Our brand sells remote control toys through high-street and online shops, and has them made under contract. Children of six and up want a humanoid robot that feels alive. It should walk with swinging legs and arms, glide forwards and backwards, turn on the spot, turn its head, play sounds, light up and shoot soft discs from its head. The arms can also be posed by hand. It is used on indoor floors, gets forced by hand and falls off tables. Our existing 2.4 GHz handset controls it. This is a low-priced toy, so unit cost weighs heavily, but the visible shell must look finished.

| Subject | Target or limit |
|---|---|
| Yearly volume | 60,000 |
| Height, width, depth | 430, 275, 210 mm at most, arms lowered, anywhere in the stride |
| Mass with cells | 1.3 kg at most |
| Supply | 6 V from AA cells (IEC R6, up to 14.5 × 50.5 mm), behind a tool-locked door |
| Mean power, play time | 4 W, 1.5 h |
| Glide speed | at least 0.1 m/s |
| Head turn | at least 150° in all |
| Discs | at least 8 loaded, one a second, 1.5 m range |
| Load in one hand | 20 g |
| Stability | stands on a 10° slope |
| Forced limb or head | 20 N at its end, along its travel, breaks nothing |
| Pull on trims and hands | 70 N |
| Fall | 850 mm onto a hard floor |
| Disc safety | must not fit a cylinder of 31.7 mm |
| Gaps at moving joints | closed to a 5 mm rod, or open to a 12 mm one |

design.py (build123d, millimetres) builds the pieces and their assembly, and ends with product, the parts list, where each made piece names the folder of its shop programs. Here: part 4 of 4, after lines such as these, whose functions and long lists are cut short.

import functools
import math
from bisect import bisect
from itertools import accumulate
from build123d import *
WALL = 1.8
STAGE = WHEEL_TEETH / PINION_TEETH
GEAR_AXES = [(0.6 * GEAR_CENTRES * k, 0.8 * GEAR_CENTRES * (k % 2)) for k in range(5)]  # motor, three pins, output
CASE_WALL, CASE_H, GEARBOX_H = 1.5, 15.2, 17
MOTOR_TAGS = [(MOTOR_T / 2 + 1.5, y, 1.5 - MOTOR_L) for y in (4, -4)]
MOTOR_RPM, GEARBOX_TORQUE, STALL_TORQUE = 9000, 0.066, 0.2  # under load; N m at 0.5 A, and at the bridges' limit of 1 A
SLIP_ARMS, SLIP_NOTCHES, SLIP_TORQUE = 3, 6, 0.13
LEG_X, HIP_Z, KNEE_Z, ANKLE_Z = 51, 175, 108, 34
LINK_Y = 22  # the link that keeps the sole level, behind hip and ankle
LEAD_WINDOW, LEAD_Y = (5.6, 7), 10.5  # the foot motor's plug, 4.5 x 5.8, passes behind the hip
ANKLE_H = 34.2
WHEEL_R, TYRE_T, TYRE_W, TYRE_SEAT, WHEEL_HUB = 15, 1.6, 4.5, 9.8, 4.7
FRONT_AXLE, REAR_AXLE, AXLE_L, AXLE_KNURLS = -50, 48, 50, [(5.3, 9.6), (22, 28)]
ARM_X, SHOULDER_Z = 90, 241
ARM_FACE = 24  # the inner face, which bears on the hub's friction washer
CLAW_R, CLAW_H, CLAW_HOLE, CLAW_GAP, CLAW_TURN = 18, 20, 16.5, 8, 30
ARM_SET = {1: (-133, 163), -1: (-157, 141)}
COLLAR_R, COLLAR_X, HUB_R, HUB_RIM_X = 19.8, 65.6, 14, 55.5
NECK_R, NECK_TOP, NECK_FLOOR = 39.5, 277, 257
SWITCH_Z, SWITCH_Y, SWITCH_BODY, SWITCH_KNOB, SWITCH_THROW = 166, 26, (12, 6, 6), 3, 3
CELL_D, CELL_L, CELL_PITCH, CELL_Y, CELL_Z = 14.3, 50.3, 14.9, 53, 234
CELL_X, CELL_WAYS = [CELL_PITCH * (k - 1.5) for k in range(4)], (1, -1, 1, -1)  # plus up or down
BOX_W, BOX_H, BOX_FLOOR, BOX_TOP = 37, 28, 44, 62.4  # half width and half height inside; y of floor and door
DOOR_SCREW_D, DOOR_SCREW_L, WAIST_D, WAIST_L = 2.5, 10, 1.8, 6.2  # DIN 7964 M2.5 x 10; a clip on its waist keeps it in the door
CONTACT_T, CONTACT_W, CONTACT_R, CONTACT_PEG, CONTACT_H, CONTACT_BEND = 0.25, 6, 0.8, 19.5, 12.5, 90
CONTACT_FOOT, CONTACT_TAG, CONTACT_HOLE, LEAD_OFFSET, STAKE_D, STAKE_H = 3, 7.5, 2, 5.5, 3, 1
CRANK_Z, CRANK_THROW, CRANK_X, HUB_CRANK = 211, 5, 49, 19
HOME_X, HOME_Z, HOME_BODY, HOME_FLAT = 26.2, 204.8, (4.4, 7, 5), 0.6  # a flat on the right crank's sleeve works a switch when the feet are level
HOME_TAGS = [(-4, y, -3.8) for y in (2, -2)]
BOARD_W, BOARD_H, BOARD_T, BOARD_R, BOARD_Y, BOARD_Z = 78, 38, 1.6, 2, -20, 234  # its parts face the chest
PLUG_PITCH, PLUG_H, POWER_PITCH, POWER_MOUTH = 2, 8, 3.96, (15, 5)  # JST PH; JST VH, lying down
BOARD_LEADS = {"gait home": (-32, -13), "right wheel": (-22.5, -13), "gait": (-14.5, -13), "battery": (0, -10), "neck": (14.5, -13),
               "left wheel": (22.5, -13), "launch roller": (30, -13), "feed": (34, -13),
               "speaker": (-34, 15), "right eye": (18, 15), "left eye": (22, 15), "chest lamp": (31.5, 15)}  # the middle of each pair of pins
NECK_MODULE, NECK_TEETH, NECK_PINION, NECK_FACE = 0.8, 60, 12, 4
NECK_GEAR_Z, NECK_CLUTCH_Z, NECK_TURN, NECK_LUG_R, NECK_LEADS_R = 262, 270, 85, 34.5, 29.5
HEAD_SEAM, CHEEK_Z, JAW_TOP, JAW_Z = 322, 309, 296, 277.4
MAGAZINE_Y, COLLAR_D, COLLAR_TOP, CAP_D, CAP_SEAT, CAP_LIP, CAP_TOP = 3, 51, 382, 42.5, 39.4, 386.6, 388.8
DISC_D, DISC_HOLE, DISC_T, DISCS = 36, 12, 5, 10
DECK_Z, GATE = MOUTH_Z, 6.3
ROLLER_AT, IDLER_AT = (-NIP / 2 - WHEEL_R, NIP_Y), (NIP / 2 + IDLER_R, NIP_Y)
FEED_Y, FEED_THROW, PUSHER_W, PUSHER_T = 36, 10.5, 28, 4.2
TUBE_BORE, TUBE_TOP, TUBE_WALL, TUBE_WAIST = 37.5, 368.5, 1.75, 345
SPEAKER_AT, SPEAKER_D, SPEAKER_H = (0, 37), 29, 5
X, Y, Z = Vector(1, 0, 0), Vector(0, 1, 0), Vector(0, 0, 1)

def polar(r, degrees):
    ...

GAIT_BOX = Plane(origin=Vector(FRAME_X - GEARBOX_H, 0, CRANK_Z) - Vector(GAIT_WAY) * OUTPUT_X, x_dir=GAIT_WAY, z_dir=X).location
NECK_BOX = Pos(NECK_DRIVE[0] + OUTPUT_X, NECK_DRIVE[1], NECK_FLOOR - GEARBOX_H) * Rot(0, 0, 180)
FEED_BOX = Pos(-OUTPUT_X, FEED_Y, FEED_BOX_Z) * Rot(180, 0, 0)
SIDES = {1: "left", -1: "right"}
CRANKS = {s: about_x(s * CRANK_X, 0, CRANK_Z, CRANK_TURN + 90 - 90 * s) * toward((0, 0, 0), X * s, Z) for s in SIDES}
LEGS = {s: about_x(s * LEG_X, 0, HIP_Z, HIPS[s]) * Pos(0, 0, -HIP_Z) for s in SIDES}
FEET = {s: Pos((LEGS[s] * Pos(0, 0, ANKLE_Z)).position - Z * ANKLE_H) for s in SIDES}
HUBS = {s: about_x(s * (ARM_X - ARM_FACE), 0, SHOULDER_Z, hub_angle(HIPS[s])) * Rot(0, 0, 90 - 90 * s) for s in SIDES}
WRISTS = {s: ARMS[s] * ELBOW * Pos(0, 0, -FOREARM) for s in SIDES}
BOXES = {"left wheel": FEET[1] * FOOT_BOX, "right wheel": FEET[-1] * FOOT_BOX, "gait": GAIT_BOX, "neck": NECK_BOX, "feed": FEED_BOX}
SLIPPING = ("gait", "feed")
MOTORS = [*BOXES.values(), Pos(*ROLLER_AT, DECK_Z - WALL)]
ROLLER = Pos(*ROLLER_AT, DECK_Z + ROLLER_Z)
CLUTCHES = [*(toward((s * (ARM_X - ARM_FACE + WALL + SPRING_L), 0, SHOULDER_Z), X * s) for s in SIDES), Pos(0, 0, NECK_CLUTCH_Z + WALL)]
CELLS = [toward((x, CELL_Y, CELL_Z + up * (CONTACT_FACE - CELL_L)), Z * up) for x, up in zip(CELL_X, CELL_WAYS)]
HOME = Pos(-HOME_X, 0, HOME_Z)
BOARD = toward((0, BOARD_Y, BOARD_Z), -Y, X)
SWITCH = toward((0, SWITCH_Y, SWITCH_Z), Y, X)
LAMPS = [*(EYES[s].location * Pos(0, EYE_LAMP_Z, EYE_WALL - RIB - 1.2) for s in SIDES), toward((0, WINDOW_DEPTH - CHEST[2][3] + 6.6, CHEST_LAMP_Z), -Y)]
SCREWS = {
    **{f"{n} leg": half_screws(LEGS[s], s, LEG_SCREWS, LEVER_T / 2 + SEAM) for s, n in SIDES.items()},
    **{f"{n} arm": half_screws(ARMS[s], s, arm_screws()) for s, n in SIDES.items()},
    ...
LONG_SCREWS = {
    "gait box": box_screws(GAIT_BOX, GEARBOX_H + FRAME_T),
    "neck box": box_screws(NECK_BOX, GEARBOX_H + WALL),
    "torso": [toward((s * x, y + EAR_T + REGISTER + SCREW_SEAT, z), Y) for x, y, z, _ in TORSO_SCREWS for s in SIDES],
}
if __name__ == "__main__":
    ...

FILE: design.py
    SILVER, GREY, BLACK, BLUE, WHITE = "#d6d6dc paint", "#8d8785 paint", "#1c1a1e plastic", "#2f6fe0 clear plastic", "#f0eee6 plastic"
    MADE = {
        ("ABS", SILVER): "Torso back, Torso front, Neck ring, Battery door, Head bottom, Head top, Ear pod, Left leg outer, Left leg inner, Right leg outer, Right leg inner, Hip cap, "
                         "Left foot upper, Right foot upper, Left arm outer, Left arm inner, Right arm outer, Right arm inner",
        ("ABS", GREY): "Forehead panel, Badge, Thigh trim, Knee cap, Instep trim, Ankle cap",
        ("ABS", BLACK): "Pelvis front, Pelvis back, Left frame, Right frame, Gearbox case, Gearbox lid, Left foot outer, Left foot inner, Right foot outer, Right foot inner, "
                        "Claw, Cannon, Jaw, Forehead bead, Deck",
        ("ABS", BLUE): "Chest window, Left eye lens, Right eye lens, Magazine, Magazine cap",
        ("acetal (POM)", WHITE): "Motor pinion, Compound gear, Third gear, Output gear, Slip gear, Slip hub, Gait crank, Leg link, Wheel, Heel wheel, "
                                 "Shoulder hub, Neck gear, Neck pinion, Launch roller, Idler, Pusher, Feed crank",
        ("TPE", "black rubber"): "Tyre, Roller tyre",
        ("PA6-GF30", BLACK): "Hip lever",
        ("rubber", "black rubber"): "Friction washer",
        ("bolt steel 23MnB4", "nickel"): "Hip rod, Link rod, Crank shaft, Ankle pin, Clutch pin",
        ("cold-heading steel C10C", "nickel"): "Gear pin, Drive axle, Neck shaft, Feed shaft",
        ("spring steel", "steel"): "Clutch spring",
        ("spring steel", "nickel"): "Cell spring",
        ("phosphor bronze", "nickel"): "Bridge contact, End contact",
        ("foam", "#f2c21a foam"): "Disc",
        ("FR4", "green plastic"): "Main board",
    }
    pieces = {name: {"folder": name.lower().replace(" ", "_"), "material": material, "finish": finish} for (material, finish), names in MADE.items()
              for name in names.split(", ")}
    pieces["Torso back"]["set"] = True
    can_motor = {"bought": "brushed DC motor size 130, 6 V, 9000 rpm, 0.5 A, knurled shaft, suppressed with 100 nF across its tags", "material": "steel",
                 "finish": "zinc steel"}
    slide_switch = {"bought": "slide switch 12 V 5 A", "material": "PA6", "finish": "black plastic"}
    detector = {"bought": "detector switch 5 V 10 mA, with a sprung plunger", "material": "PA6", "finish": "black plastic"}
    pieces |= {
        "Motor": {**can_motor, "grams": 17}, "Motor shaft": {**can_motor, "grams": 0.85},
        "Power switch": {**slide_switch, "grams": 1}, "Power switch knob": {**slide_switch, "grams": 0.1},
        "Home switch": {**detector, "grams": 0.2}, "Home switch plunger": {**detector, "grams": 0.02},
        "Door screw": {"bought": "captive screw DIN 7964 M2.5 x 10, pan head", "material": "steel", "finish": "zinc steel", "grams": 0.5,
                       "threads": [{"male": True, "d": DOOR_SCREW_D, "pitch": 0.45, "from": [0, 0, -WAIST_L], "to": [0, 0, -DOOR_SCREW_L]}]},
        "Door clip": {"bought": "DIN6799 1.9"}, "Insert": {"bought": "INSERT M2.5x4"},
        "Speaker": {"bought": "speaker 29 mm 8 ohm 0.5 W", "material": "steel", "finish": "zinc steel", "grams": 6},
        "Cell": {"bought": "CELL AA"}, "LED": {"bought": "LED 5"}, "Clip": {"bought": "DIN6799 2.3"}, "Washer": {"bought": "ISO7089 M3"},
        "Screw": {"bought": "TAPPING 2.6x8"}, "Long screw": {"bought": "TAPPING 2.6x10"},
        "Heel axle": {"bought": "ISO2338 3x50"}, "Wrist ring": {"bought": "ORING 9x2"},
    }

    def copies(name, *numbers):
        return [f"{name}-{n}" for n in numbers]

    def screws(*keys):
        numbered = [(key, f"{name}-{n}") for name, table in (("Screw", SCREWS), ("Long screw", LONG_SCREWS)) for n,
                    key in enumerate((k for k in table for _ in table[k]), 1)]
        return [name for key, name in numbered if key in keys]

    def point(place, *at):
        return [round(v, 3) for v in (place * Pos(*at)).position]

    def way(place, direction=Z):
        return [round(v, 5) for v in (place * Pos(direction)).position - place.position]

    def put(names, direction=None, travel=30):
        step = {"put": [names] if isinstance(names, str) else names}
        return step if direction is None else {**step, "from": list(direction), "travel": travel}

    def group(name, *steps):
        return {"group": name, "steps": list(steps)}

    def hinge(name, on, moves, at, axis, **more):
        return {"name": name, "type": "hinge", "on": on, "moves": moves, "at": list(at), "axis": list(axis), **more}

    bodies, joints, joins, couples, loops, stops, drives, outputs, gearboxes, limbs = {"torso": []}, [], [], [], [], [], [], [], {}, {}
    HOSTS = {"left wheel": "left foot", "right wheel": "right foot", "gait": "torso", "neck": "torso", "feed": "head"}
    SHAFTS = {"left wheel": "Drive axle-1", "right wheel": "Drive axle-2", "gait": "Crank shaft-1", "neck": "Neck shaft-1", "feed": "Feed shaft-1"}
    DRIVEN = {"left wheel": ["Wheel-1"], "right wheel": ["Wheel-2"], "gait": copies("Gait crank", 1, 2), "neck": ["Neck pinion-1"], "feed": ["Feed crank-1"]}
    OUTPUTS = {"left wheel": ["Output gear-1"], "right wheel": ["Output gear-2"], "gait": ["Slip gear-1", "Slip hub-1"], "neck": ["Output gear-3"],
               "feed": ["Slip gear-2", "Slip hub-2"]}

    bodies["head"] = [
        "Jaw-1", "Head bottom-1", "Head top-1", "Forehead panel-1", "Forehead bead-1", *copies("Ear pod", 1, 2), "Left eye lens-1", "Right eye lens-1",
        *copies("LED", 1, 2), "Speaker-1",
        "Deck-1", "Magazine-1", "Magazine cap-1", "Motor-6", "Gear pin-16", "Neck gear-1", "Clutch pin-3", "Clutch spring-3", *copies("Washer", 1, 2), "Clip-3",
        *screws("head", "jaw", "panel", "deck", "magazine", "feed mount", "feed box")]
    joints.append(hinge("neck", "torso", "head", (0, 0, NECK_GEAR_Z), Z, range=[-NECK_TURN, NECK_TURN]))

    # Legs, feet and arms
    for n, (s, side) in enumerate(SIDES.items(), 1):
        leg, foot, arm, Side, out = f"{side} leg", f"{side} foot", f"{side} arm", side.title(), X * s
        leg_halves, foot_halves, arm_halves = ([f"{Side} {limb} {half}-1" for half in ("outer", "inner")] for limb in ("leg", "foot", "arm"))
        knee_caps, ankle_caps, pins = (copies(name, 2 * n - 1, 2 * n) for name in ("Knee cap", "Ankle cap", "Ankle pin"))
        facing = lambda halves: halves[::s]  # the +x half, then the -x half
        hand, upper = "Claw-1" if s > 0 else "Cannon-1", f"{Side} foot upper-1"
        bodies[leg] = [*leg_halves, f"Hip lever-{n}", f"Thigh trim-{n}", *knee_caps, *screws(leg)]
        bodies[f"{side} link"] = [f"Leg link-{n}"]
        bodies[foot] = [*foot_halves, upper, f"Instep trim-{n}", *ankle_caps, *pins, f"Heel axle-{n}", *screws(foot, f"{side} upper", f"{side} wheel box")]
        bodies[f"{side} heel wheel"] = [f"Heel wheel-{n}"]
        bodies[f"{side} hub"] = [f"Shoulder hub-{n}", f"Friction washer-{n}", f"Clutch pin-{n}", f"Clip-{n}"]
        bodies[arm] = [*arm_halves, f"Clutch spring-{n}", *screws(arm)] + [hand] * (s < 0)
        joints += [
            hinge(f"{side} hip", "torso", leg, (s * LEG_X, 0, HIP_Z), X),
            hinge(f"{side} link", "torso", f"{side} link", (s * LEG_X, LINK_Y, HIP_Z), X),
            hinge(f"{side} ankle", leg, foot, point(FEET[s], 0, 0, ANKLE_H), X),
            hinge(f"{side} heel wheel", foot, f"{side} heel wheel", point(FEET[s], 0, REAR_AXLE, WHEEL_R), X),
            hinge(f"{side} shoulder", "torso", f"{side} hub", (s * COLLAR_X, 0, SHOULDER_Z), X),
            hinge(f"{side} arm clutch", f"{side} hub", arm, HUBS[s].position, X, range=list(ARM_SET[s]), holds_by=[f"Friction washer-{n}", arm_halves[1]])]
        stops += [{"joint": f"{side} arm clutch", "at": end, "between": [arm_halves[1], "Head bottom-1"]} for end in ARM_SET[s]]
        loops += [
            {"between": [f"{side} link", foot], "at": point(FEET[s], 0, LINK_Y, ANKLE_H), "axis": list(X)},
            {"between": [leg, "gait output"], "type": "slot", "at": point(CRANKS[s], CRANK_THROW, 0, 2), "axis": list(X), "along": way(LEGS[s])},
            {"between": [leg, f"{side} hub"], "type": "slot", "at": point(HUBS[s], LEG_X - ARM_X + ARM_FACE, 0, -HUB_CRANK), "axis": list(X),
             "along": way(LEGS[s])}]
        joins += [[cap, half, "glue"] for caps, halves in ((knee_caps, leg_halves), (ankle_caps, foot_halves)) for cap, half in zip(caps, facing(halves))]
        joins += [[pin, foot_halves[1], "press"] for pin in pins] + [[f"Thigh trim-{n}", leg_halves[0], "glue"], [f"Instep trim-{n}", upper, "glue"],
                [f"Hip cap-{n}", "Hip rod-1", "press"]]
        joins += [[f"Tyre-{n}", f"Wheel-{n}", "overmould"], *([bar, f"{Side} frame-1", "press"] for bar in ("Hip rod-1", "Link rod-1"))]
        limbs[side] = (leg_halves, foot_halves, arm_halves, knee_caps, ankle_caps, pins, hand, upper)
    bodies["claw"] = ["Claw-1", "Wrist ring-1"]
    joints.append(hinge("left wrist", "left arm", "claw", WRISTS[1].position, way(WRISTS[1]), holds_by=["Wrist ring-1", "Left arm outer-1"]))

    # Five gearboxes: each stage follows the one after it
    for n, (name, box) in enumerate(BOXES.items(), 1):
        host, up, down = HOSTS[name], way(box), way(box, -Z)
        pins = copies("Gear pin", 3 * n - 2, 3 * n - 1, 3 * n)
        train = [f"Motor pinion-{n}", *copies("Compound gear", 2 * n - 1, 2 * n), f"Third gear-{n}", OUTPUTS[name][0]]
        stages = [f"{name} rotor", *(f"{name} gear {k}" for k in (1, 2, 3)), f"{name} output"]
        turning = [*stages[:4], "neck pinion" if name == "neck" else name]
        bodies[host] += [f"Gearbox case-{n}", f"Gearbox lid-{n}", f"Motor-{n}", *pins]
        for stage, joint, gear, at in zip(stages, turning, train, GEAR_AXES):
            bodies[stage] = [gear]
            joints.append(hinge(joint, host, stage, point(box, *at, GEARBOX_H / 2), way(box, -Z) if "wheel" in name else up))
        bodies[stages[0]].append(f"Motor shaft-{n}")
        bodies[stages[-1]] += [*OUTPUTS[name][1:], SHAFTS[name], *DRIVEN[name], *[f"Tyre-{n}"] * ("wheel" in name)]
        joins += [[train[0], f"Motor shaft-{n}", "press"], *([piece, f"Gearbox case-{n}", "press"] for piece in (f"Motor-{n}", *pins))]
        joins += [[piece, SHAFTS[name], "press"] for piece in (OUTPUTS[name][-1], *DRIVEN[name])]
        couples += [{"follows": turning[k], "drive": turning[k + 1], "ratio": -STAGE, "between": train[k:k + 2]} for k in (3, 2, 1, 0)]
        ratio = NECK_TEETH / NECK_PINION if name == "neck" else 1
        drives.append({"joint": name, "by": [f"Motor-{n}", f"Motor shaft-{n}"], "rated": min(GEARBOX_TORQUE * ratio, 0.1),
                       "peak": SLIP_TORQUE if name in SLIPPING else STALL_TORQUE, "speed": round(6 * MOTOR_RPM / STAGE**4 / ratio)})
        # The last gear is put on its shaft on the bench, and both go in before the lid
        outputs.append(group(f"{name} shaft", put(SHAFTS[name]), put(OUTPUTS[name][-1], up, 45), *(put(gear, down, 75) for gear in OUTPUTS[name][:-1])))
        gearboxes[name] = group(
            f"{name} gearbox", put(f"Gearbox case-{n}"), put([f"Motor-{n}", f"Motor shaft-{n}"], down, 25), put(train[0], up, 20), put(pins, up, 20),
            *(put(gear, up, 20) for gear in train[1:4]), put(f"@{name} shaft", up, 75),
            put(f"Gearbox lid-{n}", up, 35), *[put(screws(f"{name} box"), up, 15)] * (f"{name} box" in SCREWS))
    couples.insert(0, {"follows": "neck pinion", "drive": "neck", "ratio": -NECK_TEETH / NECK_PINION, "between": ["Neck pinion-1", "Neck gear-1"]})

    # Launcher and switches
    bodies |= {"roller": ["Motor shaft-6", "Launch roller-1", "Roller tyre-1"], "idler": ["Idler-1"], "pusher": ["Pusher-1"], "disc": ["Disc-1"],
               "stack": copies("Disc", *range(2, DISCS + 1)),
               "switch knob": ["Power switch knob-1"], "home plunger": ["Home switch plunger-1"]}
    joints += [
        hinge("launch roller", "head", "roller", ROLLER.position, -Z),  # clockwise from above: its side in the gap runs toward the mouth
        hinge("idler", "head", "idler", (*IDLER_AT, DECK_Z + 3), Z),
        {"name": "pusher", "type": "slide", "on": "head", "moves": "pusher", "at": [0, FEED_Y, DECK_Z + 2], "axis": [0, -1, 0], "range": [0, 2 * FEED_THROW]},
        {"name": "shot", "type": "slide", "on": "head", "moves": "disc", "at": [0, MAGAZINE_Y, DECK_Z + 2], "axis": [0, -1, 0], "range": [0, 130],
         "comes_out": True},
        {"name": "stack", "type": "slide", "on": "head", "moves": "stack", "at": [0, MAGAZINE_Y, TUBE_WAIST], "axis": [0, 0, 1], "range": [-DISC_T, 0]},
        {"name": "gait home", "type": "slide", "on": "torso", "moves": "home plunger", "at": list(HOME.position), "axis": [0, 0, 1], "range": [0, HOME_FLAT]},
        {"name": "power", "type": "slide", "on": "torso", "moves": "switch knob", "at": list(SWITCH.position), "axis": [-1, 0, 0], "range": [0, SWITCH_THROW],
         "holds_by": ["Power switch knob-1", "Power switch-1"]}]
    loops.append({"between": ["pusher", "feed output"], "type": "slot", "at": [0, FEED_Y + FEED_THROW, DECK_Z + 2], "axis": list(Z), "along": list(X)})
    stops += [{"joint": "neck", "at": end, "between": ["Jaw-1", "Neck ring-1"]} for end in (-NECK_TURN, NECK_TURN)]
    drives.append({"joint": "launch roller", "by": ["Motor-6", "Motor shaft-6"], "rated": 0.001, "peak": 0.003, "speed": 6 * MOTOR_RPM})
    SPRUNG = dict(zip(copies("Cell spring", 1, 2, 3, 4), [*copies("Bridge contact", 1, 2, 3), "End contact-2"]))  # at each cell's minus end
    joins += [
        ["Motor-6", "Deck-1", "press"], ["Launch roller-1", "Motor shaft-6", "press"], ["Roller tyre-1", "Launch roller-1", "overmould"],
        ["Gear pin-16", "Deck-1", "press"], ["Clutch pin-3", "Jaw-1", "press"],
        ["Magazine cap-1", "Forehead panel-1", "snap"],
        ["Speaker-1", "Jaw-1", "glue"], ["Forehead bead-1", "Forehead panel-1", "glue"], *([ear, "Head top-1", "glue"] for ear in copies("Ear pod", 1, 2)),
        *([lamp, "Head top-1", "glue"] for lamp in copies("LED", 1, 2)), ["LED-3", "Torso front-1", "glue"], ["Chest window-1", "Torso front-1", "glue"],
        ["Badge-1", "Pelvis front-1", "glue"], ["Power switch-1", "Pelvis back-1", "glue"], ["Home switch-1", "Right frame-1", "glue"],
        *([nut, "Torso back-1", "press"] for nut in copies("Insert", 1, 2)), *([coil, strip, "solder"] for coil, strip in SPRUNG.items()),
        *(["Torso back-1", strip, "stake"] for strip in copies("Bridge contact", 1, 2, 3) + copies("End contact", 1, 2)),
        *([f"Disc-{k + 1}", f"Disc-{k}", "rests"] for k in range(2, DISCS))]

    # Order of assembly
    order = [*outputs, *gearboxes.values(),
             group("claw", put("Claw-1"), {"put": ["Wrist ring-1"], "in_place": "opened"})]  # the ring is stretched over the flange
    for name, core, tread in (("left wheel", "Wheel-1", "Tyre-1"), ("right wheel", "Wheel-2", "Tyre-2"), ("roller", "Launch roller-1", "Roller tyre-1")):
        order.append(group(name, put(core), {"put": [tread], "in_place": "poured"}))  # injection-moulded over it
    for n, (s, side) in enumerate(SIDES.items(), 1):
        leg_halves, foot_halves, arm_halves, knee_caps, ankle_caps, pins, hand, upper = limbs[side]
        out, plus, minus = X * s, *foot_halves[::s]
        order += [
            group(f"{side} wheel drive", put(f"@{side} wheel gearbox"), put(f"@{side} wheel", X, 35)),
            group(f"{side} foot", put(minus), put(f"@{side} wheel drive", X, 45), put(f"Heel axle-{n}", X, 40), put(f"Heel wheel-{n}", X, 40),
                  put(plus, X, 45), put(screws(f"{side} foot"), -out, 50),
                  put(upper, Z, 30), put(screws(f"{side} upper"), -out, 45)),
            # The foot's lead is laid in the open leg, with its plug through the window
            group(f"{side} leg", put(leg_halves[0]), put(f"Hip lever-{n}", -out, 20), put(f"Leg link-{n}", -out, 20), put(leg_halves[1], -out, 25),
                  put(screws(f"{side} leg"), -out, 35),
                  put(f"Thigh trim-{n}", way(LEGS[s], -Y), 15), put(knee_caps[0], X, 10), put(knee_caps[1], -X, 10),
                  put(f"@{side} foot", -Z, 45), put(pins, -out, 75), put(ankle_caps[0], X, 20), put(ankle_caps[1], -X, 20), put(f"Instep trim-{n}", Z, 15)),
            group(f"{side} hub", put(f"Shoulder hub-{n}"), put(f"Friction washer-{n}", out, 5)),
            # The hub is clipped on while the arm is open, and the pin's head can be pressed
            group(f"{side} arm", put(arm_halves[1]), put(f"Clutch spring-{n}", out, 30), put(f"Clutch pin-{n}", out, 60),
                  put(f"@{side} hub", -out, 35), put(f"Clip-{n}", way(CLUTCHES[n - 1], -X), 25),
                  put("@claw" if s > 0 else hand, out, 30), put(arm_halves[0], out, 30), put(screws(f"{side} arm"), -out, 50))]
    order += [group(strip, put(strip), put(coil, way(place), 10)) for (coil, strip), place in zip(SPRUNG.items(), CELLS)]
    order += [
        group("deck", put("Deck-1"), put(["Motor-6", "Motor shaft-6"], -Z, 25), put("@roller", Z, 15), put("Gear pin-16", Z, 20), put("Idler-1", Z, 15),
              put("@feed gearbox", -Z, 40), put(screws("feed mount"), Z, 20), put("Feed crank-1", Z, 15), put("Pusher-1", Z, 15)),
        group("crown", put("Head top-1"), put("Forehead panel-1", Z, 35), put(screws("panel"), -Z, 55), put(copies("Ear pod", 1, 2), Z, 25),
              put("Forehead bead-1", Z, 15),
              put(["Left eye lens-1", "Right eye lens-1"], -Z, 45), put(copies("LED", 1, 2), -Z, 25)),
        group("head", put("Jaw-1"), put("Speaker-1", Z, 25), put("Clutch pin-3", Z, 70), put("Head bottom-1", Z, 25), put(screws("jaw"), Z, 45),
              put("@deck", Z, 55), put(screws("deck"), Z, 35),
              put("Magazine-1", Z, 25), put(screws("magazine"), Z, 70), put("@crown", Z, 70), put(screws("head"), -Z, 65)),
        group("neck", put("Neck ring-1"), put("@neck gearbox", -Z, 25), put(screws("neck box"), Z, 35),
              put("Neck pinion-1", Z, 25), put("Neck gear-1", Z, 25),
              put("@head", Z, 55), put("Washer-1", -Z, 50), put("Clutch spring-3", -Z, 50), put("Washer-2", -Z, 40), put("Clip-3", -X, 60)),
        group("pelvis front", put("Pelvis front-1"), put("Badge-1", -Y, 15)),
        group("pelvis back", put("Pelvis back-1"), put(["Power switch-1", "Power switch knob-1"], -Y, 50)),
        group("chassis", put("Left frame-1"), put("@gait gearbox", -X, 35), put(screws("gait box"), X, 40), put(["Hip rod-1", "Link rod-1"], -X, 95),
              put("Main board-1", -X, 70), put("Right frame-1", -X, 75), put(screws("frame"), X, 60), put("Gait crank-1", X, 30), put("Gait crank-2", -X, 30),
              {"put": ["Home switch-1", "Home switch plunger-1"], "path": [[0, 0, -9], [-15, 0, 0]]},
              put("@left leg", X, 45), put("Hip cap-1", X, 15), put("@right leg", -X, 45), put("Hip cap-2", -X, 15),
              put("@pelvis back", Y, 55), put("@left arm", X, 40), put("@right arm", -X, 40)),
        group("chest", put("Torso front-1"), put("LED-3", Y, 55), put("Chest window-1", -Y, 15)),
        group("door", put("Battery door-1"), put(copies("Door screw", 1, 2), Y, 15), put(copies("Door clip", 1, 2), -Z, 10)),
        put("Torso back-1"), put(copies("Insert", 1, 2), Y, 15), put("End contact-1", Y, 25), *(put(f"@{strip}", Y, 25) for strip in SPRUNG.values()),
        put("@neck", -Y, 70), put("@chassis", -Y, 70),
        # All plugs are mated now, from the front; the chest lamp's lead is long enough for the chest to lie beside
        put("@pelvis front", -Y, 50), put(screws("pelvis"), Y, 60), put("@chest", -Y, 60), put(screws("torso"), Y, 90),
        put(copies("Cell", 1, 2, 3, 4), Y, 25), put("@door", Y, 15),
        *(put(f"Disc-{k}", Z, 75) for k in range(1, DISCS + 1)),
        put("Magazine cap-1", Z, 20)]

    # Wiring: stranded leads of 0.14 mm2, 1 mm over the insulation; the battery's are 0.5 mm2 and 1.6 mm
    def wire(colour, stations, d=1):
        points = [Vector(at) for _, at in stations]
        ways = [(b - a).normalized() for a, b in zip(points, points[1:])]
        heads = [(a + b).normalized() for a, b in zip(ways[:1] + ways, ways + ways[-1:])]
        return {"d": d, "finish": f"{colour} plastic", "through": [[body, [round(v, 2) for v in at], [round(v, 3) for v in head]] for (body, _), at,
                head in zip(stations, points, heads)]}

    def on(body, *points, place=Location()):
        return [(body, (place * Pos(*at)).position) for at in points]

    def plug(name, pin):
        u, v = BOARD_LEADS[name]
        if name == "battery":
            return on("torso", *((u + POWER_PITCH * (pin - 0.5), v - POWER_MOUTH[0] + k, BOARD_T + POWER_MOUTH[1]) for k in (3, -2)), place=BOARD)
        return on("torso", *((u + PLUG_PITCH * (pin - 0.5), v, BOARD_T + h) for h in (PLUG_H - 2, PLUG_H + 0.5)), place=BOARD)

    def twin(name, colour, route, body, place, tags):
        """Both leads of a part, side by side from their plug to its tags."""
        points = [at for _, at in plug(name, 0.5)[1:] + route + on(body, tags[0], place=place)]
        across = [(c - a).cross(Vector(1, 1, 1)).normalized() * 0.55 for a, c in zip(points, points[2:])]
        return [wire(shade, plug(name, pin) + [(b, at + side * (2 * pin - 1)) for (b, at), side in zip(route, across)] + on(body, tags[pin], place=place))
                for pin, shade in enumerate((colour, "black"))]

    def off_board(name, rise):
        """The bend in front of a plug."""
        u, v = BOARD_LEADS[name]
        return on("torso", (u * 0.92, v + rise, BOARD_T + PLUG_H + 4), place=BOARD)

    def through_neck(name, k):
        """Before the board, up through the neck ring's slot, round a slack loop, and through the jaw."""
        u, v = BOARD_LEADS[name]
        turn, r, dx = math.copysign(1, u), NECK_LEADS_R + 0.3 + 1.2 * (k % 2), 2.6 * (k - 2)
        slack = ((0, 12 + 3 * k, NECK_FLOOR + 1), (0.3, 40, 266), (-1, 98, 268.5 + k), (-11, 112, 268.5 + k), (-14, 65, 268.5 + k),
                 (-6, 22, 268.5 + k))  # enough for the head's whole turn
        loop = [(*polar(r + out, turn * angle - 90), z) for out, angle, z in slack]
        return (off_board(name, 2.5 if v < 0 else -0.5) + on("torso", (turn * (13 + k), -33, 250), *loop)
                + on("head", *((dx, -NECK_LEADS_R, JAW_Z + z) for z in (-2, 4))))

    def under_board(name, x):
        """Down before the board, and back under its edge."""
        return off_board(name, -3) + on("torso", (x, -29.5, 211), (x, -22, 207.5))

    LED_LEGS = [(x, 0, -3.5) for x in (1.3, -1.3)]
    plus, minus = ([(x, BOX_FLOOR - y, CELL_Z + CONTACT_PEG - LEAD_OFFSET - drop) for y, drop in ((0, 0), (2.5, 0), (5, 5))] for x in (CELL_X[0], CELL_X[-1]))
    poles = [on("torso", (x, 0, -SWITCH_BODY[2] - 2), place=SWITCH) for x in (-3, 0)]
    cables = [
        wire("red", on("torso", *plus, (-18, 35, 212), (-8, 34.5, 194), (-6, 27.5, 177), (-3.5, 20, 171), (-3, 15, 168)) + poles[0], 1.6),
        wire("red", poles[1] + on("torso", (0, 13, 167.5), (0, 8, 174), (-1, 4, 186), (-2, -12, 197), (-2, -23, 201)) + plug("battery", 0)[::-1], 1.6),
        wire("black", on("torso", *minus, (8, 38.8, 231), (-4, 26, 219), (0, 4, 204), (2, -12, 199.5), (2, -23, 201)) + plug("battery", 1)[::-1], 1.6),
        *twin("gait", "yellow", under_board("gait", -14) + on("torso", (-17, -8, 204), (-18.5, 6, 204)), "torso", GAIT_BOX, MOTOR_TAGS),
        *twin("neck", "green", off_board("neck", -3) + on("torso", (6, -33, 208), (-6, -30, 203), (-8, -18, 205), (-6, -6, 216), (-3, 12, 216.5), (-1, 24, 216.5)),
              "torso", NECK_BOX, MOTOR_TAGS),
        *twin("gait home", "white", off_board("gait home", 1) + on("torso", (-24, -34, 220.5), (-25, -29, 213), (-29, -21, 208), (-32, -10, 203)), "torso", HOME, HOME_TAGS),
        *twin("launch roller", "red", through_neck("launch roller", 0) + on("head", (-10, -27, 287), (-16, -22, 290)), "head", MOTORS[-1], MOTOR_TAGS),
        *twin("feed", "yellow", through_neck("feed", 2) + on("head", (-13, -13, 286), (-27, 6, 292), (-38, 17, 302), (-44.5, 29, 310), (-44, 29, 320),
                (-34, 22, 332), (-17, 24, 335), (-12, 33, 335)), "head", FEED_BOX, MOTOR_TAGS),
        *twin("speaker", "white", through_neck("speaker", 3) + on("head", (9, -20, 285), (12, 0, 285), (4, 19, 287)), "head",
              Pos(*SPEAKER_AT, JAW_Z + WALL + 1), [(x, -10, 3) for x in (3, -3)]),
        *twin("chest lamp", "blue", off_board("chest lamp", -3) + on("torso", (26, -36, 232), (14, -38, 227), (-14, -38, 227), (-24, -36.5, 233), (-20, -35, 242),
                (-7, -32, 246)), "torso", LAMPS[2], LED_LEGS)]
    for (s, side), lamp, k in zip(SIDES.items(), LAMPS, (4, 1)):
        mirrored = lambda *points: [(s * x, y, z) for x, y, z in points]
        cables += twin(f"{side} eye", "blue", through_neck(f"{side} eye", k) + on("head", *mirrored((13, -12, 289), (33, -3, 298), (47, -5, 305),
                (55.5, -7, 313), (52, -7, 325), (39, -11, 330))), "head", lamp, LED_LEGS)
        cables += twin(f"{side} wheel", "red", off_board(f"{side} wheel", -3)
                       + on("torso", *mirrored((25, -29, 211), (28, -19, 203), (28.5, -3, 191), (27.5, 9, 183), (30.5, LEAD_Y, HIP_Z + 2.6)))
                       + on(f"{side} leg", *mirrored((-16, LEAD_Y, HIP_Z + 1.5), (-11, LEAD_Y, HIP_Z + 1), (-6.5, LEAD_Y, 166), (-7, 8, 138), (-7, 2, 108),
                                                     (-7, 0, 82), (-2, -10, 58)), place=LEGS[s])
                       + on(f"{side} foot", (3, -14, 42), (12, -21, 30), (18.5, -34, 27), place=FEET[s]), f"{side} foot", BOXES[f"{side} wheel"], MOTOR_TAGS)

    product = {
        "name": "Remote-controlled disc-shooting toy robot",
        "yearly": 60000,
        "pieces": pieces,
        "bodies": bodies,
        "joins": joins,
        "joints": joints,
        "stops": stops,
        "loops": loops,
        "couples": couples,
        "followers": [{"joint": "shot", "between": ["Disc-1", "Pusher-1"], "pushed": True},
                      {"joint": "gait home", "between": ["Home switch plunger-1", "Gait crank-2"], "toward": 1},
                      {"joint": "stack", "between": ["Disc-2", "Disc-1", "Pusher-1", "Deck-1"], "toward": -1}],
        "drives": drives,
        "rolls": {"along": [0, -1, 0], "wheels": [["left wheel", "Tyre-1"], ["right wheel", "Tyre-2"], ["left heel wheel", "Heel wheel-1"],
                                                  ["right heel wheel", "Heel wheel-2"]]},
        "tools": [{"on": "Claw-1", "at": point(WRISTS[1], 0, 0, -CLAW_R), "payload_kg": 0.02}],
        # Rails. 6 V, 4 A at most: four AA cells, slide switch, plug J1, resettable fuse F1. All six motors running with sound and lamps take 3.5 A.
        # 3.3 V, 0.35 A: regulator U2 for the 2.4 GHz controller U1; step-up stage U6 feeds it when the cells sag, down to 2 V.
        # Bridge U3 drives the left wheel motor (J2, red pair down the leg) and the neck motor (J3, green pair).
        # Bridge U4 drives the gait motor (J4, yellow pair) and the right wheel motor (J5, red pair down the leg).
        # Bridge U5 drives the launch motor (J6, red pair) and the feed motor (J6, yellow pair), both through the neck.
        # Each motor is limited to 1 A and has a resettable fuse of its own. The bridges sleep until the controller wakes them.
        # It starts one motor at a time, and runs three at most.
        # Q1 sounds the speaker (J8, white pair); Q2 lights both eyes (J7, blue pairs) and the chest (J10, blue pair).
        # The home switch (J9, white pair) closes once a stride. In step with it the controller drives the wheel of the foot that swings forward and
        # brakes the other, and it stops the gait there; to glide or turn it drives the wheels alone. The neck is timed from a stop, the feed by strokes.
        # The slide switch cuts every drive.
        "cables": cables,
        "order": order,
        "show": [
            {"move": {"roll": 78, "gait": 360}, "seconds": 2.4, "steady": True},
            {"move": {"roll": 160}, "seconds": 0.7, "steady": True},
            {"move": {"neck": 60}, "seconds": 0.8},
            {"move": {"neck": -35}, "seconds": 1.1},
            {"light": True, "seconds": 0.3},
            {"move": {"launch roller": 3600, "feed": 180}, "seconds": 0.5, "steady": True},
            {"move": {"launch roller": 7200, "feed": 360, "shot": 130}, "seconds": 0.5, "steady": True},
            {"move": {"neck": 0}, "seconds": 0.6}],
        "spec": {"size": [245, 160, 390], "grams": 1150, "volts": 6, "watts": 4, "run_hours": 1.5, "use": "toy"},
    }
